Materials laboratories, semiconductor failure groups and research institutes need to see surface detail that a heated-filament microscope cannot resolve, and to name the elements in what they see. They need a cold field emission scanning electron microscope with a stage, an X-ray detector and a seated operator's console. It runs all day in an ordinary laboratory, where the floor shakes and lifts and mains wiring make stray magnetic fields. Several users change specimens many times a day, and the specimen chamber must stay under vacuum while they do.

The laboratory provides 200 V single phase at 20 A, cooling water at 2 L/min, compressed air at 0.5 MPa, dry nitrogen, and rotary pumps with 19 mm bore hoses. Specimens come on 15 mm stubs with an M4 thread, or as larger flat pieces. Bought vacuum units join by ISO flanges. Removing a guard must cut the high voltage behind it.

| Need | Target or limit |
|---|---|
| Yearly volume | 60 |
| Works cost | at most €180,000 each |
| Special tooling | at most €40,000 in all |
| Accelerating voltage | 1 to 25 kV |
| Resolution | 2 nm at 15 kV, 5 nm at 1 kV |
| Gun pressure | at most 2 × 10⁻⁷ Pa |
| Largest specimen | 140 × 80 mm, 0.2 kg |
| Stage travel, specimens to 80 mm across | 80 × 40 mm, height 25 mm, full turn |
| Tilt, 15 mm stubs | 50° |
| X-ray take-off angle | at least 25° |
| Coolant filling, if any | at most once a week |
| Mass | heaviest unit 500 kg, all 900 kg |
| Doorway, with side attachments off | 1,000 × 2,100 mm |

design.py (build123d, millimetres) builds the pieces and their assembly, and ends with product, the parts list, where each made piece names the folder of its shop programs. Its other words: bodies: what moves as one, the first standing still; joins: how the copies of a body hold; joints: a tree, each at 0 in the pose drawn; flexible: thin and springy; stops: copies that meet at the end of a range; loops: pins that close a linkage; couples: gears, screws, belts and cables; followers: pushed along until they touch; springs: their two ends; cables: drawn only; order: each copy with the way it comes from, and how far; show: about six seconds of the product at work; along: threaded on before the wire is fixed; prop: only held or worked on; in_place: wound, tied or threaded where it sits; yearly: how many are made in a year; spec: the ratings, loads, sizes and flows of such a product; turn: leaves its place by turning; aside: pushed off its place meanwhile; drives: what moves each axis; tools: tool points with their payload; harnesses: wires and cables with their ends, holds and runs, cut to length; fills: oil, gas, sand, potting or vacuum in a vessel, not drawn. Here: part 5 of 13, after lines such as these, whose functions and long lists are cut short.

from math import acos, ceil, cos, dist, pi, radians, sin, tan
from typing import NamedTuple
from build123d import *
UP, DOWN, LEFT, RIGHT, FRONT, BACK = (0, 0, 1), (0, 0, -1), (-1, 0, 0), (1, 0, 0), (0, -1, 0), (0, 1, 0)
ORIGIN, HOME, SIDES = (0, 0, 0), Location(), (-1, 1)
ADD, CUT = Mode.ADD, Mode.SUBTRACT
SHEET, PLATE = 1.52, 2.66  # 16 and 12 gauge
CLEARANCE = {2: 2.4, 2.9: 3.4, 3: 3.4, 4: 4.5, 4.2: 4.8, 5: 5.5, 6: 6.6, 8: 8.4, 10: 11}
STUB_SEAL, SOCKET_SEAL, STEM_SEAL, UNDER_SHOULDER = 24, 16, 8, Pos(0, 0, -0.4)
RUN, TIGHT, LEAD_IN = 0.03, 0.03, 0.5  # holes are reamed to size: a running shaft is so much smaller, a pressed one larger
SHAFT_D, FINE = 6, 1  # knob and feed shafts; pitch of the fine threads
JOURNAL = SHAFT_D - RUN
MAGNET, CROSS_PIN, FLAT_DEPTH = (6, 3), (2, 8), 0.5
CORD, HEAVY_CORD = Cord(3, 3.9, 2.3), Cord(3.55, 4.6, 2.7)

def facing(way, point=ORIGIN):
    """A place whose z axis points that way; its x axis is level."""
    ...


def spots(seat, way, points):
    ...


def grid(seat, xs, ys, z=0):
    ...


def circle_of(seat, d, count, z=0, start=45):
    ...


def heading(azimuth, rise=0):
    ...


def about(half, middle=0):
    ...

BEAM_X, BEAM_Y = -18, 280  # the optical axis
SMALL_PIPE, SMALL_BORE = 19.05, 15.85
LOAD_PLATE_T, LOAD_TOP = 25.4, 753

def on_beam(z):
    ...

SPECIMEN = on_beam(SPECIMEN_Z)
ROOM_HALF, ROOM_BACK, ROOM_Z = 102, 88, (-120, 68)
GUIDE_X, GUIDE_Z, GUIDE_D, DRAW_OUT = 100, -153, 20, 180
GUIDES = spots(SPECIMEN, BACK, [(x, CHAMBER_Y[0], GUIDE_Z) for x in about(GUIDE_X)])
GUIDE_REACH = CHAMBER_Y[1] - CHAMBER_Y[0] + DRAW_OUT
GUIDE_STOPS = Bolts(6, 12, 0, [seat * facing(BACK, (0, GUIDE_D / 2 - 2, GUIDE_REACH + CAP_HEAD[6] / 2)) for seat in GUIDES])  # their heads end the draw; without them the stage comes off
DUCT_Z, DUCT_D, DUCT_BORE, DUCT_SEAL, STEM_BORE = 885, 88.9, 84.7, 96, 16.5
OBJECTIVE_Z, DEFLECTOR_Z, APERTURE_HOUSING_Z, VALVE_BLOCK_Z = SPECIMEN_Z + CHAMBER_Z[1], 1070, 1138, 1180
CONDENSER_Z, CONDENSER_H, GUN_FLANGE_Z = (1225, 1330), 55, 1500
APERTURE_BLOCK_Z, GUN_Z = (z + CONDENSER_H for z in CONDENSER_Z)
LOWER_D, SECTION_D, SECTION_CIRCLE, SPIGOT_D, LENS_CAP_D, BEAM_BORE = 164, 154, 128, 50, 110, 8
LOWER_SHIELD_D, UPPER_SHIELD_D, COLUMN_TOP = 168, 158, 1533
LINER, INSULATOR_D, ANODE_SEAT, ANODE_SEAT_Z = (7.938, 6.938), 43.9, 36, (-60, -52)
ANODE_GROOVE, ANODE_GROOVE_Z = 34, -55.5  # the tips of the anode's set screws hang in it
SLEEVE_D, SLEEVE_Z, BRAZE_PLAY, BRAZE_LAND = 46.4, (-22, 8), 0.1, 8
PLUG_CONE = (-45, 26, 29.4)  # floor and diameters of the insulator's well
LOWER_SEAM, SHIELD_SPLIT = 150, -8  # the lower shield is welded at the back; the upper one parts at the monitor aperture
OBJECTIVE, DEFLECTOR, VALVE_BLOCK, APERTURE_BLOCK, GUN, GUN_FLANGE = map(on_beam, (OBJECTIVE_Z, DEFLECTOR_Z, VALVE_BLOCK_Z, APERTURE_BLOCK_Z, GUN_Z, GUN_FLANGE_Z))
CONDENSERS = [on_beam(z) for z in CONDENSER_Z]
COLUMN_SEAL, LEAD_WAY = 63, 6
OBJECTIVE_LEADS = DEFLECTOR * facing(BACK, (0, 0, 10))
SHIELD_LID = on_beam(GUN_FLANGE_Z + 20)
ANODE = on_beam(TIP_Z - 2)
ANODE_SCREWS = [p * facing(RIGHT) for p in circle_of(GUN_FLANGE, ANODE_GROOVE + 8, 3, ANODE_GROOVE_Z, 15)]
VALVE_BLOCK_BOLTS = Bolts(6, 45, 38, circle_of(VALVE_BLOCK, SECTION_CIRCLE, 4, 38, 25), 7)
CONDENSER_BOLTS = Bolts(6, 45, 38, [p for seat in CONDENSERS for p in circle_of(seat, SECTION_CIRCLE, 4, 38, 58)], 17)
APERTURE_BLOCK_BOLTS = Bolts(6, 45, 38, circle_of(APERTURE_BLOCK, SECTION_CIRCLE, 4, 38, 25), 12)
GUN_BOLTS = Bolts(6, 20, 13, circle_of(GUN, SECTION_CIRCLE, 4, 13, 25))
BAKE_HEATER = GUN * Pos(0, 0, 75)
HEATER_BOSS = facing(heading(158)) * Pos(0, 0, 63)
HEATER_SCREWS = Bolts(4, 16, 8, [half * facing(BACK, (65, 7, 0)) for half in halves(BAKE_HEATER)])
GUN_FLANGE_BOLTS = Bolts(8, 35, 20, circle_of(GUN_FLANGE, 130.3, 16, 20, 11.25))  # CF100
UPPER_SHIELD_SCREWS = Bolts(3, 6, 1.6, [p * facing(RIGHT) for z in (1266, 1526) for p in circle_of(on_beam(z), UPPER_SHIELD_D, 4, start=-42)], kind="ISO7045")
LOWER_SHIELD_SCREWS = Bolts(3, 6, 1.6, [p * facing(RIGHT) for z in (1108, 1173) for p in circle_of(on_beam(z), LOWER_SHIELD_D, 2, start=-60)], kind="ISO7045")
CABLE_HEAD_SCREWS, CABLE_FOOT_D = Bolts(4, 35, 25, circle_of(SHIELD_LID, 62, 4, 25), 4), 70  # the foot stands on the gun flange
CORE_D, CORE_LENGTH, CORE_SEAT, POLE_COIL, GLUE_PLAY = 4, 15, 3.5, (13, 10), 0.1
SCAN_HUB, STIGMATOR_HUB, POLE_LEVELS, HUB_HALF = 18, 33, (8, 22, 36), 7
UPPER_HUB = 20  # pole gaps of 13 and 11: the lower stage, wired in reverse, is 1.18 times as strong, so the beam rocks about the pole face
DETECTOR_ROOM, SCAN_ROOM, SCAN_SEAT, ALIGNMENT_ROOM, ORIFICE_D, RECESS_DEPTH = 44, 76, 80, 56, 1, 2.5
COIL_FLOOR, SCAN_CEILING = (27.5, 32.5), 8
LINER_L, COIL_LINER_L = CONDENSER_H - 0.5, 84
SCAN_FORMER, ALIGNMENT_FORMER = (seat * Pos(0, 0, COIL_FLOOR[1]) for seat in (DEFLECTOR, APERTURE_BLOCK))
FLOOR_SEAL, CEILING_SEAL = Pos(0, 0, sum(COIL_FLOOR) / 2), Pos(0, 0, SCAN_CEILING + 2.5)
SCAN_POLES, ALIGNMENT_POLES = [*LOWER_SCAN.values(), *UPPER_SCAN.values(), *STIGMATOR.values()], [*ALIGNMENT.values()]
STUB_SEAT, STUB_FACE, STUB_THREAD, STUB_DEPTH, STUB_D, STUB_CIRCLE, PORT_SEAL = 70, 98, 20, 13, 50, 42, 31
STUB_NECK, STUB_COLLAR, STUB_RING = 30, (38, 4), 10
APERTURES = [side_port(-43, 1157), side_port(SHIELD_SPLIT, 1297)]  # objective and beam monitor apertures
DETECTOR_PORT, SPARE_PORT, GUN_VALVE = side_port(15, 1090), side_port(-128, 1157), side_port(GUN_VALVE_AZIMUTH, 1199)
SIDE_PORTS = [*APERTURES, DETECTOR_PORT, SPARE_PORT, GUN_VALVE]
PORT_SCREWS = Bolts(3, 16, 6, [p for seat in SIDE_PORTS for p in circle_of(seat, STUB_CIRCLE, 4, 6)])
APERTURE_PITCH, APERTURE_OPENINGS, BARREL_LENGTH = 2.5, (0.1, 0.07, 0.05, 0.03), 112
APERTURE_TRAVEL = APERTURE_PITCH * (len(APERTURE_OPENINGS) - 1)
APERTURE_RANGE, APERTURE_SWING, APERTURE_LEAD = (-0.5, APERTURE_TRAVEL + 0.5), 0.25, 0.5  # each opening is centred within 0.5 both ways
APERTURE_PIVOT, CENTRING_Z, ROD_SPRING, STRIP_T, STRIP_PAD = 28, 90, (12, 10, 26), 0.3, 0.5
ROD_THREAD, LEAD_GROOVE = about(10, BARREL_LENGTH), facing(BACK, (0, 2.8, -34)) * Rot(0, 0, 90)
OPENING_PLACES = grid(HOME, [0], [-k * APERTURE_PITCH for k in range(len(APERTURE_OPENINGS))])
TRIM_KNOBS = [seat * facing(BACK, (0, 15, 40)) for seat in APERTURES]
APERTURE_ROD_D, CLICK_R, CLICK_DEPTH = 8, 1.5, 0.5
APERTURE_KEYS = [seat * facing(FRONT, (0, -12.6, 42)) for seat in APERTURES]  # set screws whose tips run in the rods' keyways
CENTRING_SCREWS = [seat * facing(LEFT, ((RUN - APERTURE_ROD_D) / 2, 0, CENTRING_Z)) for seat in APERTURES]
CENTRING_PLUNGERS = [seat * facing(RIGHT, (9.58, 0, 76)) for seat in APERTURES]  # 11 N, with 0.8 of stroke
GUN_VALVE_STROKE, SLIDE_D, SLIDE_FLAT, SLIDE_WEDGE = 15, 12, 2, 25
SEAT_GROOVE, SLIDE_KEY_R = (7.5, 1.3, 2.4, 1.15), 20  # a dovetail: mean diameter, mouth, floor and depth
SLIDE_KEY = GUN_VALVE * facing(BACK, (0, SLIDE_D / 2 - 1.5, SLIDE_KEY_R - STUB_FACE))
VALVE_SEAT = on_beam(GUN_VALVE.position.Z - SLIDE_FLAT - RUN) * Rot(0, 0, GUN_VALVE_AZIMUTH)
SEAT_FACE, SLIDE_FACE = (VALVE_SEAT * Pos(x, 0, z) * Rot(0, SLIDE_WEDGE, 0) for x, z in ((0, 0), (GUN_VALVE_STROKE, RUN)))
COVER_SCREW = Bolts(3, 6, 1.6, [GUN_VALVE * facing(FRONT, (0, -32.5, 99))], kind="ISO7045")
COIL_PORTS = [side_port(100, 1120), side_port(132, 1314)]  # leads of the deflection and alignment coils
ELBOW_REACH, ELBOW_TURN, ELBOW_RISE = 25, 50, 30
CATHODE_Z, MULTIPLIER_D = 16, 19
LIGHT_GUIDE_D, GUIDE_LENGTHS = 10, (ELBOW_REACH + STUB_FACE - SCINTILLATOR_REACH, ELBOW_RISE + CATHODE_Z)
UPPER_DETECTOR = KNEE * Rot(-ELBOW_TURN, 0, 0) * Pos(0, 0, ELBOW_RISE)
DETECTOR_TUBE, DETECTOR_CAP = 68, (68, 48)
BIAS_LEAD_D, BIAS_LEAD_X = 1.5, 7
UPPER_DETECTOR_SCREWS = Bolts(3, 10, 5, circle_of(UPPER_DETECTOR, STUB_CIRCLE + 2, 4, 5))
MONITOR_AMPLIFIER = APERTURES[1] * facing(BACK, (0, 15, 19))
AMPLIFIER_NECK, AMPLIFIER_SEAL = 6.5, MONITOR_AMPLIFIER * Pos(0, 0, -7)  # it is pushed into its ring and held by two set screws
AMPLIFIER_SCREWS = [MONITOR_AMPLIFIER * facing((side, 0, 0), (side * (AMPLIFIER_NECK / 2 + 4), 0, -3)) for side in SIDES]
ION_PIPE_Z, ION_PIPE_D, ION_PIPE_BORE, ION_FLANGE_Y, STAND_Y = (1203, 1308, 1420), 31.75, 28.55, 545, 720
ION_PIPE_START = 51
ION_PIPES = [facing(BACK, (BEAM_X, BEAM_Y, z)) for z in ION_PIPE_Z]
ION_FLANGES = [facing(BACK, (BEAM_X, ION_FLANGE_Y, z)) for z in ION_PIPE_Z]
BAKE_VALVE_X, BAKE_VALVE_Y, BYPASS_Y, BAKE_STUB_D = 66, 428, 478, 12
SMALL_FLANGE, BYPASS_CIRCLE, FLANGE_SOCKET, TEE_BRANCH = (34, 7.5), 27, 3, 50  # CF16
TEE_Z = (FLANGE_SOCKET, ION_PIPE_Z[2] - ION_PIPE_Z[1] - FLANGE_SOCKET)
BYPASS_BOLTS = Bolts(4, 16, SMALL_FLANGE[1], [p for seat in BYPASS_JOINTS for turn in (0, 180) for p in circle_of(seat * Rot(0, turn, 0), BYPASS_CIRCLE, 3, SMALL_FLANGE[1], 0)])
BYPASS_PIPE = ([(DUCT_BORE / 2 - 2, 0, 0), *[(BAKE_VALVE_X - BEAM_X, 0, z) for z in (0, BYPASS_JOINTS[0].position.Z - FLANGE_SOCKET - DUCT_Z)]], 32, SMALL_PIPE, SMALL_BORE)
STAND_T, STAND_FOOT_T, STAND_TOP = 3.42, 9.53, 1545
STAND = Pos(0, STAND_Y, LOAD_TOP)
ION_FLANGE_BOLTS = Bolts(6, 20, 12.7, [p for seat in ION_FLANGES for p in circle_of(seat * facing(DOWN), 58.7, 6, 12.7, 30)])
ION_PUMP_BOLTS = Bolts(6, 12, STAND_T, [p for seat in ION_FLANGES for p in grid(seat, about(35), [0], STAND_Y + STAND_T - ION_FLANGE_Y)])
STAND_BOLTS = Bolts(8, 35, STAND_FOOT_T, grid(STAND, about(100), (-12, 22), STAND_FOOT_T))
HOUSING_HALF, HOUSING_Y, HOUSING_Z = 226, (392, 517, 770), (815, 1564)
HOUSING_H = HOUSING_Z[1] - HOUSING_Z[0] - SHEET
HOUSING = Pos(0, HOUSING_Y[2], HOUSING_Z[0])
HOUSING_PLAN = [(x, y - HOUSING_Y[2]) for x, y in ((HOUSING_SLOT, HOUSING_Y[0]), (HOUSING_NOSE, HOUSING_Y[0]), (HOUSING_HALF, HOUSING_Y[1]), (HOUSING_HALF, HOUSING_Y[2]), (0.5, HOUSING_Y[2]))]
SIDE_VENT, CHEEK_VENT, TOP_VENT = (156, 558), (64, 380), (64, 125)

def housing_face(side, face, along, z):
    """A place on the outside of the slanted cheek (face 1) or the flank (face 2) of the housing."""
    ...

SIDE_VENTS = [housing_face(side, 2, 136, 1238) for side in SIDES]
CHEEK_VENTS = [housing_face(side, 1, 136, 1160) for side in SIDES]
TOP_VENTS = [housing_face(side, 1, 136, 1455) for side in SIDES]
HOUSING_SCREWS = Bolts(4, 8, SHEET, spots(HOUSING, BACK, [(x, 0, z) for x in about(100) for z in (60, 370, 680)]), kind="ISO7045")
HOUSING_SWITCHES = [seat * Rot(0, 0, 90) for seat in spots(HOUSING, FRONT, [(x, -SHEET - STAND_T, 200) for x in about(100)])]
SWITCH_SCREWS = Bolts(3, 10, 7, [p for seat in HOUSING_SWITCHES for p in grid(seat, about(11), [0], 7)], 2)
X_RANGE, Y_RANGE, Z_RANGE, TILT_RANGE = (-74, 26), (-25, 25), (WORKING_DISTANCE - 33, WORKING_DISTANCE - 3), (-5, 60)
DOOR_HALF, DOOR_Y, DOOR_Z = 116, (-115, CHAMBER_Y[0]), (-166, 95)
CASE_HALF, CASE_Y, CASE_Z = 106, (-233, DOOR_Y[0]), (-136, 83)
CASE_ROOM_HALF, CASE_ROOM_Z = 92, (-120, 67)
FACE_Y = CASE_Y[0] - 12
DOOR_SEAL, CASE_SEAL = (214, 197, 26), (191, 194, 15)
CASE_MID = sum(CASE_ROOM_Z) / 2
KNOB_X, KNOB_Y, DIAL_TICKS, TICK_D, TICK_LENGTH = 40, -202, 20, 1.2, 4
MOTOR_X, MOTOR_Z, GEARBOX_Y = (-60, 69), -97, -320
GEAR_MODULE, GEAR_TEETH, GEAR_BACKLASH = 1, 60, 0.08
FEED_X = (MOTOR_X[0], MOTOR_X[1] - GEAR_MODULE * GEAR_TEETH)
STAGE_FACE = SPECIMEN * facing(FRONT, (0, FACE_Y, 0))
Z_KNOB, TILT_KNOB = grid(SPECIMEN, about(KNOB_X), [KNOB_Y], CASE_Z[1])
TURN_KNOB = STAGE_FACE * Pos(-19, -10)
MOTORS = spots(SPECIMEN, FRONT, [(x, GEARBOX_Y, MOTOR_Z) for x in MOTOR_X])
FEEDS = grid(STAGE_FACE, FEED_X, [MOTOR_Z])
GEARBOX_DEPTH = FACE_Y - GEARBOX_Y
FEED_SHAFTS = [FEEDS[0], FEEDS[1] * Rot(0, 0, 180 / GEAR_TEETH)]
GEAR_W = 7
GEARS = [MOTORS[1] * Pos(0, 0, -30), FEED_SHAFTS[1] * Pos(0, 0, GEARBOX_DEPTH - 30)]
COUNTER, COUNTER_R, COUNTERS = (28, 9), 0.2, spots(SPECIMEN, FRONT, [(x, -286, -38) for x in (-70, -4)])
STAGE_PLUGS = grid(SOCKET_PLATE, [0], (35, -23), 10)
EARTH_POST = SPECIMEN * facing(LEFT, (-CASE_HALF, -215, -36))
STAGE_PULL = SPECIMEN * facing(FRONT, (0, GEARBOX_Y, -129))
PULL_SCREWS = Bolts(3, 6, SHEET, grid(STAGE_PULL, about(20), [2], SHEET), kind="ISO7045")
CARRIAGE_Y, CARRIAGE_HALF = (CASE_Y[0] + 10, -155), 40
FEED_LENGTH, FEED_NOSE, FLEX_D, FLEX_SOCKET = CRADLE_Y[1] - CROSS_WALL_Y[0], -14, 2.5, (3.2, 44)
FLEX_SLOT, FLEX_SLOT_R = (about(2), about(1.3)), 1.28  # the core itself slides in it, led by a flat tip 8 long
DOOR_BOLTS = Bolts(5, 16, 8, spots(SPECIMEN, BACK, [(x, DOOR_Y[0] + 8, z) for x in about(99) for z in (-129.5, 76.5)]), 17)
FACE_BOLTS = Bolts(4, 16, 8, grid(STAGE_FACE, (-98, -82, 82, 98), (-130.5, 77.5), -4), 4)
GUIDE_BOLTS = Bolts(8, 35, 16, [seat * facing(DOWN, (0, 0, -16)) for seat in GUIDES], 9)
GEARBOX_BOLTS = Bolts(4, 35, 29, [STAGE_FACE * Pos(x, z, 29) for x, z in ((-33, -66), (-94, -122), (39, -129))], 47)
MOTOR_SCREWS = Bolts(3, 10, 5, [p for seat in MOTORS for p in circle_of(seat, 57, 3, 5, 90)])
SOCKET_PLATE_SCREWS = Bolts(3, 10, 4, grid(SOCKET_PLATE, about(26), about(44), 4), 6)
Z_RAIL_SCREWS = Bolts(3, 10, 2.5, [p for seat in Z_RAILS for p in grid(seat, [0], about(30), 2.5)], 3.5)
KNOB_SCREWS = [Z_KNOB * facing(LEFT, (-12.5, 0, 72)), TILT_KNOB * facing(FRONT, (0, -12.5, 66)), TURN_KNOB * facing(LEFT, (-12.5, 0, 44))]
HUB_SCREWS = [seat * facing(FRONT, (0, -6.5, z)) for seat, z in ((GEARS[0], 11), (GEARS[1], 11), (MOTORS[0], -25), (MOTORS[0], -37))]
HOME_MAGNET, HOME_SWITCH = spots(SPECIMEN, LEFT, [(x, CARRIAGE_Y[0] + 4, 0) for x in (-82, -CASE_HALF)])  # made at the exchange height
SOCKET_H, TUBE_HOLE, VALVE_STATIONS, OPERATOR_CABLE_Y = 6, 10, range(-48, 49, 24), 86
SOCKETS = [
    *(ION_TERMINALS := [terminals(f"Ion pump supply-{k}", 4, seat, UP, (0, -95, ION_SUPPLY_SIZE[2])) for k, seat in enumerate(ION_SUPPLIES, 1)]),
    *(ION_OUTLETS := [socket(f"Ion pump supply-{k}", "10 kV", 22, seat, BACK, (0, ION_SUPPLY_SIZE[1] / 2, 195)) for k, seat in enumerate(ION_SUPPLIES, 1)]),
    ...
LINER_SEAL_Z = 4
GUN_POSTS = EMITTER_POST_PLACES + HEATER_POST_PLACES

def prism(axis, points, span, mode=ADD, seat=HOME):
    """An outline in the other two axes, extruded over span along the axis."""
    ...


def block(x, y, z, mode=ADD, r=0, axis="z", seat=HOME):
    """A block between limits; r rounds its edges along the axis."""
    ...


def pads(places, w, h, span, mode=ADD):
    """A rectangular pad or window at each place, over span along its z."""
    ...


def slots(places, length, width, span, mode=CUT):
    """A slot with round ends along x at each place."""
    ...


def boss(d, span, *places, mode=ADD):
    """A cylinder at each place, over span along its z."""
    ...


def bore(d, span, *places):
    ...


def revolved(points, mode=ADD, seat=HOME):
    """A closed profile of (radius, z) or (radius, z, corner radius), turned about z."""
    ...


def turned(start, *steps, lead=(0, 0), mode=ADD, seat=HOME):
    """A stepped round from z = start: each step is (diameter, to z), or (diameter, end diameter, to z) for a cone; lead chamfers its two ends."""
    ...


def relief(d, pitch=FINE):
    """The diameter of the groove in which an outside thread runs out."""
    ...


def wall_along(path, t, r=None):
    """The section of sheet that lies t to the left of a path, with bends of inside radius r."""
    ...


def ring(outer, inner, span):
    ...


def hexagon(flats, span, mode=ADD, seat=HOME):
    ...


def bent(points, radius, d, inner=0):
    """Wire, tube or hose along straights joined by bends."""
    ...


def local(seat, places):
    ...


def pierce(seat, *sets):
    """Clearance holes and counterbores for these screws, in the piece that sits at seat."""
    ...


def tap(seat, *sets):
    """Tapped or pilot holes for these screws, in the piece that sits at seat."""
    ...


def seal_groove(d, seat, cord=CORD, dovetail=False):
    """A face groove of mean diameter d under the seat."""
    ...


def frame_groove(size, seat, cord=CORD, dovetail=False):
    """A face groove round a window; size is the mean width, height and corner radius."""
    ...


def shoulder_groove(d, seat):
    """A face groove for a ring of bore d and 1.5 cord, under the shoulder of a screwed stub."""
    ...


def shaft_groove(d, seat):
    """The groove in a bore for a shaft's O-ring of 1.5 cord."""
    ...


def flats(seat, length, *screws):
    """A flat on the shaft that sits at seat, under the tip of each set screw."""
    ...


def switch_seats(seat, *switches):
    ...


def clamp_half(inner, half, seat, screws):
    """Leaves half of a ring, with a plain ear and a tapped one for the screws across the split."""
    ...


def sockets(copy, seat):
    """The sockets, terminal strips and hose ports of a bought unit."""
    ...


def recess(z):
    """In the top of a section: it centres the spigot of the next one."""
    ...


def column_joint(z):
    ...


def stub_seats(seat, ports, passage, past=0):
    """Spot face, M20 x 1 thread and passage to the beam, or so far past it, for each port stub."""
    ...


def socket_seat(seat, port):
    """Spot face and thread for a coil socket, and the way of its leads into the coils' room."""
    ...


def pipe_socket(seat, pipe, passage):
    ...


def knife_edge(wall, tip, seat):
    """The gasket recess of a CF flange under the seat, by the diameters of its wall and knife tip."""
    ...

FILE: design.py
def make_scan_former():
    """Carries the poles of the two scan stages round the liner, and those of the stigmator between them."""
    with BuildPart() as part:
        (low, high), top = about(HUB_HALF, POLE_LEVELS[1]), POLE_LEVELS[2] + HUB_HALF
        turned(0, (SCAN_HUB, low), (STIGMATOR_HUB, high), (UPPER_HUB, top))
        bore(BEAM_BORE, (0, top))
        bore(CORE_D + GLUE_PLAY, (-CORE_SEAT, 1), *local(SCAN_FORMER, SCAN_POLES))
    return part.part


def make_alignment_former():
    """Carries the alignment poles round the gun's liner."""
    with BuildPart() as part:
        ring(SCAN_HUB, BEAM_BORE, (0, POLE_LEVELS[0] + HUB_HALF))
        bore(CORE_D + GLUE_PLAY, (-CORE_SEAT, 1), *local(ALIGNMENT_FORMER, ALIGNMENT_POLES))
    return part.part


def make_deflection_coil():
    with BuildPart() as part:
        ring(POLE_COIL[0], CORE_D + GLUE_PLAY, (0, POLE_COIL[1]))
    return part.part


def make_ferrite_core():
    with BuildPart() as part:
        boss(CORE_D, (-CORE_SEAT, CORE_LENGTH - CORE_SEAT))
    return part.part


def make_valve_block():
    """The gun valve's slide crosses the beam here, under the third pumping stage."""
    with BuildPart() as part:
        top = CONDENSER_Z[0] - VALVE_BLOCK_Z
        valve, pipe = local(VALVE_BLOCK, [GUN_VALVE, ION_PIPES[0]])
        turned(-2, (SPIGOT_D - RUN, 0), (SECTION_D, top))
        turned(-2, (30, 1), (20, 3), (16, valve.position.Z), (4, top), mode=CUT)
        column_joint(top)
        stub_seats(VALVE_BLOCK, [GUN_VALVE], SLIDE_D)
        bore(SLIDE_D, (-STUB_FACE - 13, -STUB_FACE), valve)
        turned(36, (25, ION_PIPE_START), (ION_PIPE_D, 90), mode=CUT, seat=pipe)
        bore(10, (-3, ION_PIPE_START), pipe * Pos(0, 9))
        turned(0, (CROSS_PIN[0], CROSS_PIN[1]), (4, 25), mode=CUT, seat=local(VALVE_BLOCK, [SLIDE_KEY])[0])
        pierce(VALVE_BLOCK, VALVE_BLOCK_BOLTS)
        tap(VALVE_BLOCK, CONDENSER_BOLTS)
    return part.part


def make_gun_valve_seat():
    # Welded in from below; its face leans, so that the slide meets the ring only in the last 0.75 of its stroke, and a dovetail keeps the ring
    with BuildPart() as part:
        foot, face = VALVE_BLOCK_Z + 3 - VALVE_SEAT.position.Z, local(VALVE_SEAT, [SEAT_FACE])
        turned(foot - 2, (20 - RUN, foot), (16 - RUN, 2))
        bore(3, (foot - 2, 2))
        pads(face, 24, 24, (0, 8), CUT)
        d, mouth, floor, depth = SEAT_GROOVE
        revolved([((d - mouth) / 2, 0), ((d + mouth) / 2, 0), ((d + floor) / 2, -depth, 0.25), ((d - floor) / 2, -depth, 0.25)], CUT, *face)
    return part.part


def make_condenser_yoke():
    with BuildPart() as part:
        top = CONDENSER_H
        revolved([(BEAM_BORE / 2, -2), ((SPIGOT_D - RUN) / 2, -2), ((SPIGOT_D - RUN) / 2, 0), (SECTION_D / 2, 0), (SECTION_D / 2, top), (LENS_CAP_D / 2, top), (LENS_CAP_D / 2, top - 10), (51, top - 10),
                  (51, 10), (15, 10), (15, top - 18), (8, top - 12), (BEAM_BORE / 2, top - 12)])
        shaft_groove(BEAM_BORE, Pos(0, 0, LINER_SEAL_Z))
        bore(LEAD_WAY, (50, SECTION_D / 2), facing(BACK, (0, 0, 26)))
        pierce(CONDENSERS[0], CONDENSER_BOLTS._replace(places=CONDENSER_BOLTS.places[:4]))
        tap(CONDENSERS[0], APERTURE_BLOCK_BOLTS, UPPER_SHIELD_SCREWS)
    return part.part


def make_condenser_cap():
    """The upper pole, 2 above the lower one."""
    with BuildPart() as part:
        turned(0, (LENS_CAP_D - RUN, 10), lead=(LEAD_IN, 0))
        bore(BEAM_BORE, (0, 10))
        shaft_groove(BEAM_BORE, Pos(0, 0, LINER_SEAL_Z))
        column_joint(10)
    return part.part


def make_condenser_coil():
    with BuildPart() as part:
        ring(100, 30.2, (0, 33))
    return part.part


def make_liner_tube(length=LINER_L):
    # That of the scan coils ends at the roof of the upper detector's room, so that the scintillator's field reaches the rising electrons
    with BuildPart() as part:
        ring(*LINER, (0, length))
    return part.part


def make_aperture_block():
    """The second pumping stage; the gun's liner ends in its floor, under the alignment coils."""
    with BuildPart() as part:
        top, pipe = CONDENSER_Z[1] - APERTURE_BLOCK_Z, local(APERTURE_BLOCK, ION_PIPES)[1]
        turned(-2, (SPIGOT_D - RUN, 0), (SECTION_D, top))
        turned(-2, (2, 6), (BEAM_BORE, COIL_FLOOR[1]), (ALIGNMENT_ROOM, top - 5), (SPIGOT_D - 4, top), mode=CUT)
        shaft_groove(BEAM_BORE, FLOOR_SEAL)
        recess(top)
        stub_seats(APERTURE_BLOCK, [APERTURES[1]], 12, 14)
        socket_seat(APERTURE_BLOCK, COIL_PORTS[1])
        turned(34, (25, ION_PIPE_START), (ION_PIPE_D, 90), mode=CUT, seat=pipe)
        bore(14, (-9, ION_PIPE_START), pipe * Pos(0, -8.5))
        pierce(APERTURE_BLOCK, APERTURE_BLOCK_BOLTS)
        tap(APERTURE_BLOCK, CONDENSER_BOLTS)
    return part.part


def make_gun_chamber():
    """Ends in a CF100 flange."""
    with BuildPart() as part:
        top = GUN_FLANGE_Z - GUN_Z
        turned(-2, (SPIGOT_D - RUN, 0), (SECTION_D, 13), (112, top - 20), (152, top))
        turned(-2, (BEAM_BORE, 2), (ORIFICE_D, 5), (20, 8), (60.4, 10.2), (60, 15), (100, top), mode=CUT)
        knife_edge(120.6, 115.3, Pos(0, 0, top))
        pipe_socket(GUN, ION_PIPES[2], 25)
        pierce(GUN, GUN_BOLTS)
        tap(GUN, GUN_FLANGE_BOLTS)
    return part.part


def make_gun_flange():
    """CF100."""
    with BuildPart() as part:
        boss(152, (0, 20))
        turned(0, (SLEEVE_D + BRAZE_PLAY, SLEEVE_Z[1]), (30, 20), mode=CUT)
        knife_edge(120.6, 115.3, facing(DOWN))
        pierce(GUN_FLANGE, GUN_FLANGE_BOLTS)
        tap(GUN_FLANGE, CABLE_HEAD_SCREWS)
    return part.part


def make_gun_insulator():
    """Alumina: stands off 30 kV, and takes the cone of the cable's plug in its well."""
    with BuildPart() as part:
        low, high = about(1.55, ANODE_GROOVE_Z)
        turned(ANODE_SEAT_Z[0], (ANODE_SEAT, low), (ANODE_GROOVE, high), (ANODE_SEAT, ANODE_SEAT_Z[1]), (41, SLEEVE_Z[0]), (INSULATOR_D, SLEEVE_Z[0] + BRAZE_LAND), (41, SLEEVE_Z[1] - 2))
        turned(PLUG_CONE[0], (*PLUG_CONE[1:], SLEEVE_Z[1]), mode=CUT)
        bore(1.6, (0, 24), *local(GUN_FLANGE, GUN_POSTS))
    return part.part


def make_insulator_sleeve():
    # Sealing alloy, which shrinks like the alumina and yields to the flange as the braze cools
    with BuildPart() as part:
        ring(SLEEVE_D, INSULATOR_D + BRAZE_PLAY, SLEEVE_Z)
    return part.part


def make_anode_heater():
    # Degasses the extraction anode during a bake; one terminal is common with its sheath and brings the extraction voltage
    with BuildPart() as part:
        ring(28, 18, (0, 9))
    return part.part


def make_emitter_post():
    with BuildPart() as part:
        boss(1.5, (0, 24))
    return part.part


def make_emitter():
    """A single-crystal tungsten tip on the hairpin that flashes it clean."""
    with BuildPart() as part:
        bent([(-2.1, 0, 10), (-2.1, 0, 6), (0, 0, 1.2), (2.1, 0, 6), (2.1, 0, 10)], 0.5, 0.3)
        turned(0, (0.05, 0.25, 1), (0.25, 1.98))
    return part.part


def make_extraction_anode():
    """Titanium grows like the alumina, within 0.005 at 250 C, so it stays centred. Its rim lies on the insulator's shoulder."""
    with BuildPart() as part:
        revolved([(1, -3), (22, -3, 4), (22, 22, 1.5), (18.03, 22), (18.03, 0, 2), (4, 0), (4, -1.5), (1, -1.5)])
        bore(7, about(25), facing(RIGHT, (0, 0, 7)), facing(BACK, (0, 0, 7)))
        bore(3, (-5, 1), *local(ANODE, ANODE_SCREWS))
    return part.part


def make_acceleration_anode():
    """Earthed; screws into the floor of the gun chamber."""
    with BuildPart() as part:
        revolved([(1, 19), (20, 19, 5), (20, 8), (30, 8, 1.5), (30, 0.7), (29.3, 0), (8, 0), (8, 17), (1, 17)])
    return part.part


def make_bake_heater():
    """Band heater round the gun chamber."""
    with BuildPart() as part:
        ring(120, 112, about(15))
        clamp_half(58, 15, BAKE_HEATER, HEATER_SCREWS)
        boss(16, (-5, 0), HEATER_BOSS)
        bore(4, (-5.5, 0), HEATER_BOSS)
    return part.part


def make_bake_thermostat():
    # A bimetal disc on a stud, in series with the bake heater
    with BuildPart() as part:
        turned(-4, (4, 0), (16, 5), (12, 7))
    return part.part


def make_lower_shield():
    with BuildPart() as part:
        ring(LOWER_SHIELD_D, LOWER_SHIELD_D - 2 * SHEET, (0, VALVE_BLOCK_Z - OBJECTIVE_Z))
        bore(33, (-30, 0), *local(OBJECTIVE, [APERTURES[0], DETECTOR_PORT, SPARE_PORT, COIL_PORTS[0]]))
        bore(LEAD_WAY + 4, (0, LOWER_SHIELD_D), *local(OBJECTIVE, [OBJECTIVE_LEADS]))
        pierce(OBJECTIVE, LOWER_SHIELD_SCREWS)
    return part.part

def make_upper_shield(rear=False):
    """A half shell; both come off with the column under vacuum. The rear one is slotted for the pump pipes and the gun valve."""
    with BuildPart() as part:
        ring(UPPER_SHIELD_D, UPPER_SHIELD_D - 2 * SHEET, (0, COLUMN_TOP - VALVE_BLOCK_Z))
        split(bisect_by=Plane(ORIGIN, z_dir=heading(SHIELD_SPLIT + 90)), keep=Keep.TOP if rear else Keep.BOTTOM)
        aperture, valve, coils = local(VALVE_BLOCK, [APERTURES[1], GUN_VALVE, COIL_PORTS[1]])
        bore(33, (-30, 0), aperture, valve, coils)
        if rear:
            block(about(22), (50, 90), (-20, ION_PIPE_Z[2] + 25 - VALVE_BLOCK_Z), CUT, r=12, axis="y")
            block((0, 40), about(16.5), (-40, 0), CUT, seat=valve)
            block((-16.5, 40), (-25, 0), (-40, 0), CUT, seat=valve)
        pierce(VALVE_BLOCK, UPPER_SHIELD_SCREWS)
    return part.part


def make_shield_lid():
    with BuildPart() as part:
        top = COLUMN_TOP - GUN_FLANGE_Z - 20
        boss(SECTION_D + 0.6, (0, top))
        turned(0, (145, top - 4.5), (CABLE_FOOT_D + 1, top), mode=CUT)
        tap(SHIELD_LID, UPPER_SHIELD_SCREWS)
    return part.part


def make_cable_head():
    # The greased cone meets the insulator's well 1 before the foot meets the gun flange; the screws squeeze it in, so that no air is left there
    with BuildPart() as part:
        (floor, tip, root), flange = PLUG_CONE, GUN_FLANGE_Z - COLUMN_TOP
        foot, squeeze = flange + 20, (root - tip) / (SLEEVE_Z[1] - floor)
        turned(flange + floor, (tip + squeeze, root + squeeze, flange + SLEEVE_Z[1]), (root + squeeze, foot), (CABLE_FOOT_D, 0.2), (76, 16), (44, 36), (44, 30, 42))
        bore(1.5, (0, 25), *local(on_beam(COLUMN_TOP), GUN_POSTS))
        pierce(on_beam(COLUMN_TOP), CABLE_HEAD_SCREWS)
    return part.part


def make_port_stub():
    with BuildPart() as part:
        seat, (collar, thick) = STUB_SEAT - STUB_FACE, STUB_COLLAR
        turned(seat - 10, (STUB_THREAD, seat - 2), (relief(STUB_THREAD), seat), (STUB_NECK, -thick), (collar, 0), lead=(0.7, 0))
        bore(14, (seat - 10, 0))
        seal_groove(PORT_SEAL, HOME)
        bore(3, (-3, 0), *circle_of(HOME, 20.5, 2))  # for a pin spanner
    return part.part


def make_port_ring():
    """The rotatable flange behind a stub's collar: what bolts on is set level wherever the stub's thread has ended."""
    with BuildPart() as part:
        ring(STUB_D, STUB_NECK + 0.1, (-STUB_RING, -0.3))
        bore(STUB_D - 3, (-STUB_COLLAR[1], 0))
        tap(SIDE_PORTS[0], PORT_SCREWS)
    return part.part


def make_coil_socket():
    # Lies within the shield
    with BuildPart() as part:
        turned(-10, (STUB_THREAD, 0), (28, 2))
        hexagon(24, (2, 5))
        bore(16, (0, 5))
    return part.part


def make_port_blank():
    with BuildPart() as part:
        turned(0, (STUB_D, 5), (STUB_D, STUB_D - 2, 6))
        pierce(SPARE_PORT, PORT_SCREWS)
    return part.part


def make_aperture_barrel(monitor=False):
    """The rod slides and rocks in the short land at its seal; the centring screw sets its tail against a ball plunger."""
    with BuildPart() as part:
        land = about(2.5, APERTURE_PIVOT)
        turned(0, (STUB_D, 6), (35, 66), (35, 31, 70), (31, BARREL_LENGTH))
        turned(0, (9, land[0]), (APERTURE_ROD_D, land[1]), (12, BARREL_LENGTH), mode=CUT)
        shaft_groove(APERTURE_ROD_D, Pos(0, 0, APERTURE_PIVOT))
        block(about(12), (15, 20), (9.5, 52), CUT)
        bore(6, (-13, 0), *local(APERTURES[0], TRIM_KNOBS[:1]))
        turned(-10, (4, 0.5), (5, 6), mode=CUT, seat=local(APERTURES[0], APERTURE_KEYS)[0])
        bore(5, (0, 13), local(APERTURES[0], CENTRING_SCREWS)[0])
        bore(4, (-5, 7), local(APERTURES[0], CENTRING_PLUNGERS)[0])
        if monitor:
            port, seal, *screws = local(APERTURES[1], [MONITOR_AMPLIFIER, AMPLIFIER_SEAL, *AMPLIFIER_SCREWS])
            bore(STEM_SEAL, (-13.5, 0), port)
            shaft_groove(STEM_SEAL, seal)
            bore(3, (-5, 8), *screws)
        pierce(APERTURES[0], PORT_SCREWS)
    return part.part


def make_aperture_rod():
    """A keyway keeps the strip level and ends the travel; the tail stands out of the knob and shows the opening. The groove is for the monitor's lead."""
    with BuildPart() as part:
        d, collar, tail, (low, high) = APERTURE_ROD_D - RUN, -ROD_SPRING[2], ROD_THREAD[1], APERTURE_RANGE
        turned(-STUB_FACE + 6, (d, collar - 3), (ROD_SPRING[0], collar), (d, ROD_THREAD[0] - 2), (5, ROD_THREAD[0]), (6, tail - LEAD_IN), (6, 5, tail), (5, BARREL_LENGTH + 42), lead=(0, 0.3))
        block(about(5), (0, 5), (-STUB_FACE + 6, -STUB_FACE + 16), CUT)
        slots([Pos(0, 0, -APERTURE_TRAVEL / 2) * local(APERTURES[0], APERTURE_KEYS)[0] * Rot(0, 0, 90)], high - low + 4, 4.15, (-10, 0))
        slots([LEAD_GROOVE], 100, 2.5, (0, 4))
    return part.part


def make_aperture_strip():
    # Molybdenum, etched thin under each opening
    with BuildPart() as part:
        block(about(2.5), (-APERTURE_TRAVEL - 3, 15), (0, STRIP_T))
        for d, place in zip(APERTURE_OPENINGS, OPENING_PLACES):
            bore(1, (0, STRIP_T - 0.1), place)
            bore(d, (0, STRIP_T), place)
    return part.part


def make_strip_insulator():
    # Keeps the monitor's strip off earth, so that its current can be read
    with BuildPart() as part:
        block(about(2.5), (6, 15), (-STRIP_PAD, 0))
    return part.part


def make_aperture_knob():
    """A nut on the rod's fine thread: it chooses the opening and centres it along the rod. The rod's spring keeps it on the barrel."""
    with BuildPart() as part:
        turned(0, (18, 0.5), (29, 6), (34, 28), (34, 30, 31), (18, 40), (18, 15, 42))
        turned(0, (6, 10), (6.5, 42), mode=CUT)
    return part.part


def make_centring_screw():
    with BuildPart() as part:
        turned(0, (4, 1.5), (4, 5, 2), (5, 13), (relief(5, APERTURE_LEAD), 14), (11, 20), (11, 9, 21))
    return part.part


def make_trim_knob():
    """Its sprung ball keeps the rod down on its key."""
    with BuildPart() as part:
        turned(-9.7, (4, -9), (6, 0), (17, 12), (11, 24), (15, 34))
        with Locations(Pos(0, 0, -9.7)):
            Sphere(1.35)
    return part.part


def make_monitor_amplifier():
    """Reads the current on the beam monitor aperture, by the pin of its feedthrough."""
    with BuildPart() as part:
        turned(-10, (1, -9), (STEM_SEAL - 1, STEM_SEAL - RUN, -8.5), (STEM_SEAL - RUN, -4.55), (AMPLIFIER_NECK, -1.45), (STEM_SEAL - RUN, 0), (17, 16))
        block(about(14), about(11), (16, 36), r=2)
        block((-24, 24), (-24, 58), (36, 64), r=2)
    return part.part


def make_gun_valve_cylinder():
    with BuildPart() as part:
        turned(0, (STUB_D, 6), (32, 96), (61.8, 102))
        turned(0, (8.05, 40), (25, 50 + GUN_VALVE_STROKE), mode=CUT)
        pierce(GUN_VALVE, PORT_SCREWS)
        tap(GUN_VALVE, COVER_SCREW)
        sockets("Gun valve cylinder-1", GUN_VALVE)
    return part.part


def make_gun_valve_rod():
    with BuildPart() as part:
        turned(-28, (5, -20), (8, 40 + GUN_VALVE_STROKE), (24.9, 50 + GUN_VALVE_STROKE))
    return part.part


def make_gun_valve_slide():
    """A wedge: the bore behind it presses its face onto the ring in the seat. A pin in its keyway keeps the face square."""
    with BuildPart() as part:
        boss(SLIDE_D - RUN, (-STUB_FACE + 4, -20))
        pads(local(GUN_VALVE, [SLIDE_FACE]), 60, 20, (-10, 0), CUT)
        bore(5, (-31, -20))
        slots(local(GUN_VALVE, [SLIDE_KEY * Rot(0, 0, 90)]), 2 * GUN_VALVE_STROKE + 8, CROSS_PIN[0] + 0.1, (-0.3, 3))
    return part.part


def make_gun_valve_cover():
    with BuildPart() as part:
        revolved(wall_along([(32.5, 10), (32.5, 135), (0, 135)], SHEET, 16))
        pierce(GUN_VALVE, COVER_SCREW)
        bore(TUBE_HOLE, (0, 20), *local(GUN_VALVE, [port.place for port in GUN_VALVE_PORTS]))
    return part.part


def make_detector_elbow():
    """Turns the light guide up toward the photomultiplier."""
    with BuildPart() as part:
        tube = local(DETECTOR_PORT, [UPPER_DETECTOR])[0]
        boss(STUB_D, (0, 6))
        bent([(0, 0, 6), (0, 0, ELBOW_REACH), tuple((tube * Pos(0, 0, -7)).position)], 20, 30)
        boss(STUB_D + 2, (-7, 0), tube)
        bore(16, (0, ELBOW_REACH + 4))
        bore(16, (-ELBOW_RISE - 4, 0), tube)
        seal_groove(PORT_SEAL, tube)
        pierce(DETECTOR_PORT, PORT_SCREWS)
        tap(DETECTOR_PORT, UPPER_DETECTOR_SCREWS)
    return part.part


def make_mitred_guide(length):
    """Two are cemented together at the knee."""
    with BuildPart() as part:
        boss(LIGHT_GUIDE_D, (-5, length))
        split(bisect_by=Plane(Rot(ELBOW_TURN / 2, 0, 0)), keep=Keep.TOP)
    return part.part


def make_lower_light_guide():
    with BuildPart() as part:
        boss(LIGHT_GUIDE_D, (-20, CATHODE_Z))
    return part.part


def make_scintillator():
    with BuildPart() as part:
        revolved([(0, -4), (6, -4, 1.5), (6, 4, 0.9), (0, 4)])
        bore(10.05, (0, 4))
    return part.part


def make_detector_tube():
    """The light guide and the scintillator's 10 kV lead are potted into its floor, which is the vacuum wall;"""
    with BuildPart() as part:
        turned(0, (STUB_D + 2, 5), (37, DETECTOR_TUBE))
        turned(0, (10.1, 6), (29, DETECTOR_TUBE - 12), (30.4, DETECTOR_TUBE - 9), (30, DETECTOR_TUBE), mode=CUT)
        bore(BIAS_LEAD_D + 0.1, (0, 6), Pos(BIAS_LEAD_X, 0))
        pierce(UPPER_DETECTOR, UPPER_DETECTOR_SCREWS)
    return part.part


def make_detector_head():
    """The photomultiplier with its socket, high-voltage converters and preamplifier."""
    with BuildPart() as part:
        d, high = DETECTOR_CAP
        turned(CATHODE_Z - DETECTOR_TUBE, (MULTIPLIER_D, -8), (30, 0), (d, high - 2), (d, d - 4, high))
    return part.part


# ---------------------------------------------------------------- Ion pumps and their housing

def make_ion_pump_pipe(branch=False):
    with BuildPart() as part:
        ring(ION_PIPE_D, ION_PIPE_BORE, (ION_PIPE_START, ION_FLANGE_Y - BEAM_Y - 5))
        if branch:
            bore(SMALL_PIPE, (0, ION_PIPE_D), facing(LEFT, (0, 0, BAKE_VALVE_Y - BEAM_Y)))
    return part.part


def make_ion_pump_flange():
    """CF40."""
    with BuildPart() as part:
        boss(70, (-12.7, 0))
        turned(-12.7, (ION_PIPE_D, -5), (ION_PIPE_BORE, 0), mode=CUT)
        knife_edge(48.3, 41.9, HOME)
        pierce(ION_FLANGES[0], ION_FLANGE_BOLTS)
    return part.part


def make_ion_pump():
    with BuildPart() as part:
        back = STAND_Y - ION_FLANGE_Y
        turned(0, (70, 12.7), (38, 45))
        block(about(70), about(28), (45, back), r=6)
        block(about(85), about(49), (60, back - 12), r=4)
        boss(22, (85, 120), facing(RIGHT, (0, 0, 110)))
        sockets("Ion pump-1", ION_FLANGES[0])
        bore(35, (0, 60))
        knife_edge(48.3, 41.9, facing(DOWN))
        tap(ION_FLANGES[0], ION_FLANGE_BOLTS, ION_PUMP_BOLTS)
    return part.part


def make_bake_valve():
    """All-metal angle valve that joins a pump pipe to the bypass while the gun is baked."""
    with BuildPart() as part:
        turned(BEAM_X - BAKE_VALVE_X + 11, (SMALL_PIPE, -18), (36, 30), (24, 42))
        hexagon(36, (42, 66))
        boss(10, (66, 72))
        boss(BAKE_STUB_D, (0, BYPASS_Y - BAKE_VALVE_Y - 6), facing(RIGHT))
    return part.part


def make_bake_valve_knob():
    with BuildPart() as part:
        turned(72, (44, 96), (44, 40, 99), (37, 100))
        bore(3, (72, 99), *circle_of(HOME, 45, 18))
    return part.part


def make_bypass_pipe():
    with BuildPart() as part:
        bent(*BYPASS_PIPE)
    return part.part


def make_bypass_tee():
    with BuildPart() as part:
        ring(SMALL_PIPE, SMALL_BORE, TEE_Z)
        bore(BAKE_STUB_D, (0, SMALL_PIPE), facing(FRONT, (0, 0, TEE_BRANCH)))
    return part.part


def make_bypass_flange():
    """CF16; every other hole is tapped, so two like flanges bolt together."""
    with BuildPart() as part:
        d, thick = SMALL_FLANGE
        boss(d, (-thick, 0))
        turned(-thick, (SMALL_PIPE, -FLANGE_SOCKET), (16, 0), mode=CUT)
        knife_edge(21.4, 18.3, HOME)
        for hole, start in ((BYPASS_BOLTS.m, 0), (4.4, 60)):
            bore(hole, (-thick, 0), *circle_of(HOME, BYPASS_CIRCLE, 3, start=start))
    return part.part


def make_bypass_plug():
    with BuildPart() as part:
        turned(-3, (SMALL_BORE - 0.05, 0), (SMALL_PIPE, 2))
    return part.part


def make_pump_stand():
    with BuildPart() as part:
        rear = HOUSING_Y[2] - SHEET - STAND_Y - STAND_T
        prism("z", wall_along([(-115, rear), (-78, rear), (-78, 0), (78, 0), (78, rear), (115, rear)], STAND_T, 4), (STAND_FOOT_T, STAND_TOP - LOAD_TOP))
        pierce(STAND, ION_PUMP_BOLTS)
        tap(STAND, HOUSING_SCREWS, SWITCH_SCREWS)
        bore(6, (-STAND_T, 0), *local(STAND, HOUSING_SWITCHES))
    return part.part


def make_stand_foot():
    with BuildPart() as part:
        block(about(121), (-24, 58), (0, STAND_FOOT_T), r=5)
        pierce(STAND, STAND_BOLTS)
    return part.part


def make_housing_switch():
    """Its plunger reaches through the stand to the housing: taking that off cuts the high voltage."""
    with BuildPart() as part:
        block(about(16), about(6), (0, 9), r=1)
        block(about(7), about(6), (9, 20), r=1)
        boss(4, (-STAND_T, 0))
        pierce(HOUSING_SWITCHES[0], SWITCH_SCREWS)
    return part.part


def make_housing_shell(side):
    with BuildPart() as part:
        prism("z", wall_along([(side * x, y) for x, y in HOUSING_PLAN][::side], SHEET), (0, HOUSING_H))
        for size, places in ((SIDE_VENT, SIDE_VENTS), (CHEEK_VENT, CHEEK_VENTS), (TOP_VENT, TOP_VENTS)):
            block(about(size[0] / 2), about(size[1] / 2), (-2, 1), CUT, r=6, seat=local(HOUSING, places)[side > 0])
        pads(local(HOUSING, [housing_face(side, 1, 0, HOUSING_Z[0])]), 60, 2 * (DUCT_Z + 60 - HOUSING_Z[0]), (-20, 1), CUT)  # clears the duct flange
        for z in ION_PIPE_Z[1:] * (side > 0):
            slots(local(HOUSING, [housing_face(side, 1, 54, z)]), 82, 54, (-2, 1))  # for the bake valves
        pierce(HOUSING, HOUSING_SCREWS)
    return part.part


def make_housing_lid():
    """Half of the roof, notched for the high-voltage cable."""
    with BuildPart() as part:
        prism("z", [(0.5, HOUSING_PLAN[0][1]), *HOUSING_PLAN[1:]], about(SHEET / 2))
        block((-30, 45), about(22, -165), about(SHEET), CUT, r=10)
    return part.part


def make_vent_mesh(size):
    with BuildPart() as part:
        block(about(size[0] / 2 + 6), about(size[1] / 2 + 6), (-SHEET - 0.6, -SHEET))
    return part.part


def make_cable_guide():
    """A split bush in the roof, round the high-voltage cable."""
    with BuildPart() as part:
        block(about(44.8), about(21.8), (-6, 0), r=10)
        block(about(50), about(27), (0, 4), r=10)
        block((-20, 49), about(20), (4, 22), r=4)
        bore(23, (-6, 22), Pos(26, 0))
    return part.part


# ---------------------------------------------------------------- Stage

def make_stage_door():
    """Air pressure holds it on its seal; aired, it draws out on two rods."""
    with BuildPart() as part:
        block(about(DOOR_HALF), DOOR_Y, DOOR_Z, r=4, axis="y")
        block(about(CASE_ROOM_HALF), DOOR_Y, CASE_ROOM_Z, CUT, r=12, axis="y")
        frame_groove(DOOR_SEAL, facing(BACK, (0, DOOR_Y[1], sum(ROOM_Z) / 2)), HEAVY_CORD, dovetail=True)
        bore(8, (DOOR_Z[1] - 12, DOOR_Z[1]), *grid(HOME, about(80), [sum(DOOR_Y) / 2]))  # for lifting eyes
        bore(CLEARANCE[5], DOOR_Y, *spots(HOME, BACK, [(x, 0, DOOR_Z[1] - 6) for x in about(92)]))  # for the transport bracket
        pierce(SPECIMEN, DOOR_BOLTS, GUIDE_BOLTS)
    return part.part


def make_stage_case():
    with BuildPart() as part:
        block(about(CASE_HALF), CASE_Y, CASE_Z, r=3, axis="y")
        block(about(CASE_ROOM_HALF), CASE_Y, CASE_ROOM_Z, CUT, r=12, axis="y")
        for way, y in zip((FRONT, BACK), CASE_Y):
            frame_groove(CASE_SEAL, facing(way, (0, y, CASE_MID)))
        for seat in local(SPECIMEN, [Z_KNOB, TILT_KNOB]):
            bore(20, (-17, 0), seat)
            shoulder_groove(STUB_SEAL, seat)
        turned(-15, (3, -10), (6, 0), mode=CUT, seat=local(SPECIMEN, [EARTH_POST])[0])
        shoulder_groove(STEM_SEAL, *local(SPECIMEN, [EARTH_POST]))
        for seat in local(SPECIMEN, [plug * Pos(0, 0, -10) for plug in STAGE_PLUGS]):
            bore(21, (-15, 0), seat)
            shoulder_groove(STUB_SEAL, seat)
        switch_seats(SPECIMEN, HOME_SWITCH)
        tap(SPECIMEN, DOOR_BOLTS, FACE_BOLTS, SOCKET_PLATE_SCREWS)
    return part.part


def make_stage_face():
    with BuildPart() as part:
        block(about(CASE_HALF), CASE_Z, (-12, 0), r=3)
        bore(STUB_THREAD, (-12, 0), *local(STAGE_FACE, [TURN_KNOB]))
        shoulder_groove(STUB_SEAL, *local(STAGE_FACE, [TURN_KNOB]))
        for seat in local(STAGE_FACE, FEEDS):
            bore(SHAFT_D, (-12, 0), seat)
            shaft_groove(SHAFT_D, seat * Pos(0, 0, -1))  # the collar closes it
        pads(grid(HOME, [-KNOB_X], (Z_RANGE[0] - CARRIAGE_HALF - 5, Z_RANGE[1] + CARRIAGE_HALF + 5)), 20, 10, (-28, -12))  # stops of the Z carriage
        pierce(STAGE_FACE, FACE_BOLTS)
        tap(STAGE_FACE, GEARBOX_BOLTS, Z_RAIL_SCREWS)
    return part.part


def make_rating_plate():
    with BuildPart() as part:
        block(about(13), about(19), (0, 0.61), r=1)
    return part.part


def make_guide_rod():
    with BuildPart() as part:
        turned(0, (GUIDE_D - RUN, GUIDE_REACH + 14), lead=(LEAD_IN, LEAD_IN))
        pads(local(GUIDES[0], GUIDE_STOPS.places[:1]), GUIDE_D, 12, (0, 3), CUT)
        tap(GUIDES[0], GUIDE_BOLTS, GUIDE_STOPS)
    return part.part


def make_gearbox():
    """Stepped cover of the X and Y drives, with the two position counters."""
    with BuildPart() as part:
        prism("x", [(FACE_Y, CASE_Z[0]), (GEARBOX_Y, CASE_Z[0], 2), (GEARBOX_Y, -47, 2), (-286, -47), (-286, -29, 2), (FACE_Y, -29)], about(CASE_HALF))
        for x, d in ((MOTOR_X[0], 44), (FEED_X[1], 66), (MOTOR_X[1], 66)):
            bore(d, (0, GEARBOX_DEPTH - 8), facing(FRONT, (x, FACE_Y, MOTOR_Z)))
        bore(16, (-9, 0), *local(SPECIMEN, MOTORS))
        bore(5, (0, 40), *local(SPECIMEN, HUB_SCREWS[::2]))  # for the key
        for seat in local(SPECIMEN, COUNTERS):
            back = seat.position.Y - FACE_Y
            block(about(COUNTER[0] / 2), about(COUNTER[1] / 2), (back, 0), CUT, r=COUNTER_R, seat=seat)
        block((0, 2 * CASE_HALF), about(3.5), (back, back + 6), CUT, seat=local(SPECIMEN, COUNTERS)[0])  # for their leads
        pierce(SPECIMEN, GEARBOX_BOLTS)
        tap(SPECIMEN, MOTOR_SCREWS, PULL_SCREWS)
    return part.part


def make_position_counter():
    with BuildPart() as part:
        block(about(COUNTER[0] / 2 - 0.05), about(COUNTER[1] / 2 - 0.05), (-12, 0.5), r=0.3)
    return part.part


def make_stage_pull():
    with BuildPart() as part:
        prism("x", wall_along([(-7, 16), (-7, 0), (7, 0)], SHEET), about(30))
        pierce(STAGE_PULL, PULL_SCREWS)
    return part.part


def make_stage_motor():
    with BuildPart() as part:
        turned(0, (64, 5), (48, 20), (50, 70), (50, 46, 73))
        turned(0, (6.1, 70), (30, 73), mode=CUT)
        revolved([(24.4, 62), (25.4, 63), (25.4, 61)], CUT)  # seam of the encoder's cap
        pierce(MOTORS[0], MOTOR_SCREWS)
    return part.part


def make_stage_motor_shaft():
    """With a hand knob at its outer end."""
    with BuildPart() as part:
        turned(-30, (6, 70.2), (15, 78), (15, 10, 81))
        block(about(3), (-3, -2.5), (-30, -14), CUT)
    return part.part


def make_feed_shaft(k):
    """Of X (0) or Y (1). Enters the vacuum through an O-ring; the flexible shaft slides in its inner end as the stage tilts and rises."""
    with BuildPart() as part:
        length, screw = ((GEARBOX_DEPTH - 31, HUB_SCREWS[3]), (GEARBOX_DEPTH - 8.1, HUB_SCREWS[1]))[k]
        turned(FEED_NOSE, (10, -12.1), (JOURNAL, length), lead=(0, LEAD_IN))
        block(*FLEX_SLOT, (FEED_NOSE, FEED_NOSE + FLEX_SOCKET[1]), CUT, r=FLEX_SLOT_R)
        flats(FEED_SHAFTS[k], 4, screw)
    return part.part


def make_shaft_collar():
    with BuildPart() as part:
        ring(10, JOURNAL - TIGHT, (0, 5))
    return part.part


def make_shaft_coupling():
    with BuildPart() as part:
        ring(14, SHAFT_D, (-44, -19))
        bore(3, (-5, 1), *local(MOTORS[0], HUB_SCREWS[2:]))
    return part.part

def make_spur_gear(teeth=GEAR_TEETH):
    with BuildPart() as part:
        pitch = GEAR_MODULE * teeth / 2
        base = pitch * cos(radians(20))
        involute = lambda r: tan(acos(base / r)) - acos(base / r)
        flank = [(r, (pi / 2 - GEAR_BACKLASH) / teeth + involute(pitch) - involute(r)) for r in (pitch - 1.25 * GEAR_MODULE, pitch, pitch + GEAR_MODULE)]
        with BuildSketch():
            with BuildLine():
                for k in range(teeth):
                    rise, fall, following = ([(r * cos(2 * pi * n / teeth + side * a), r * sin(2 * pi * n / teeth + side * a)) for r, a in flank] for n, side in ((k, -1), (k, 1), (k + 1, -1)))
                    ThreePointArc(*rise)
                    Line(rise[2], fall[2])
                    ThreePointArc(*fall[::-1])
                    Line(fall[0], following[0])
            make_face()
        extrude(amount=GEAR_W)
        boss(14, (GEAR_W, 15))
        bore(SHAFT_D, (0, 15))
        bore(3, (-5, 1), *local(GEARS[0], HUB_SCREWS[:1]))
    return part.part


def make_knob_sleeve():
    """Screws into the case and seals the shaft of a top knob."""
    with BuildPart() as part:
        turned(-14, (STUB_THREAD, -2), (relief(STUB_THREAD), 0), (54, 4), (54, 48, 7), (30, 34), lead=(0.7, LEAD_IN))
        turned(-14, (SHAFT_D, 20), (7, 34), mode=CUT)
        shaft_groove(SHAFT_D, Pos(0, 0, -8))
    return part.part


def make_stage_thimble(k):
    """The top knob of Z (0) or tilt (1), like the thimble of a micrometer."""
    with BuildPart() as part:
        top, skirt, roof, seat = ((85, 20, 34.1, Z_KNOB), (75, 29, 56, TILT_KNOB))[k]
        turned(skirt, (34, 36, top - 36), (36, 45, top - 27), (45, top - 2), (45, 41, top))
        turned(skirt, (30.4, roof), (SHAFT_D, top - 3), mode=CUT)
        bore(10, (skirt, top - 28))
        bore(4, (-11, 11), *local(seat, [KNOB_SCREWS[k]]))
        bore(TICK_D, (skirt, skirt + TICK_LENGTH), *circle_of(HOME, 34 + TICK_D / 2, DIAL_TICKS, start=0))
    return part.part


def make_rotation_boss():
    with BuildPart() as part:
        turned(-10, (STUB_THREAD, -2), (relief(STUB_THREAD), 0), (38, 30), lead=(0.7, 0))
        turned(-10, (14, 18), (SHAFT_D, 30), mode=CUT)
        shaft_groove(SHAFT_D, Pos(0, 0, 24))
    return part.part
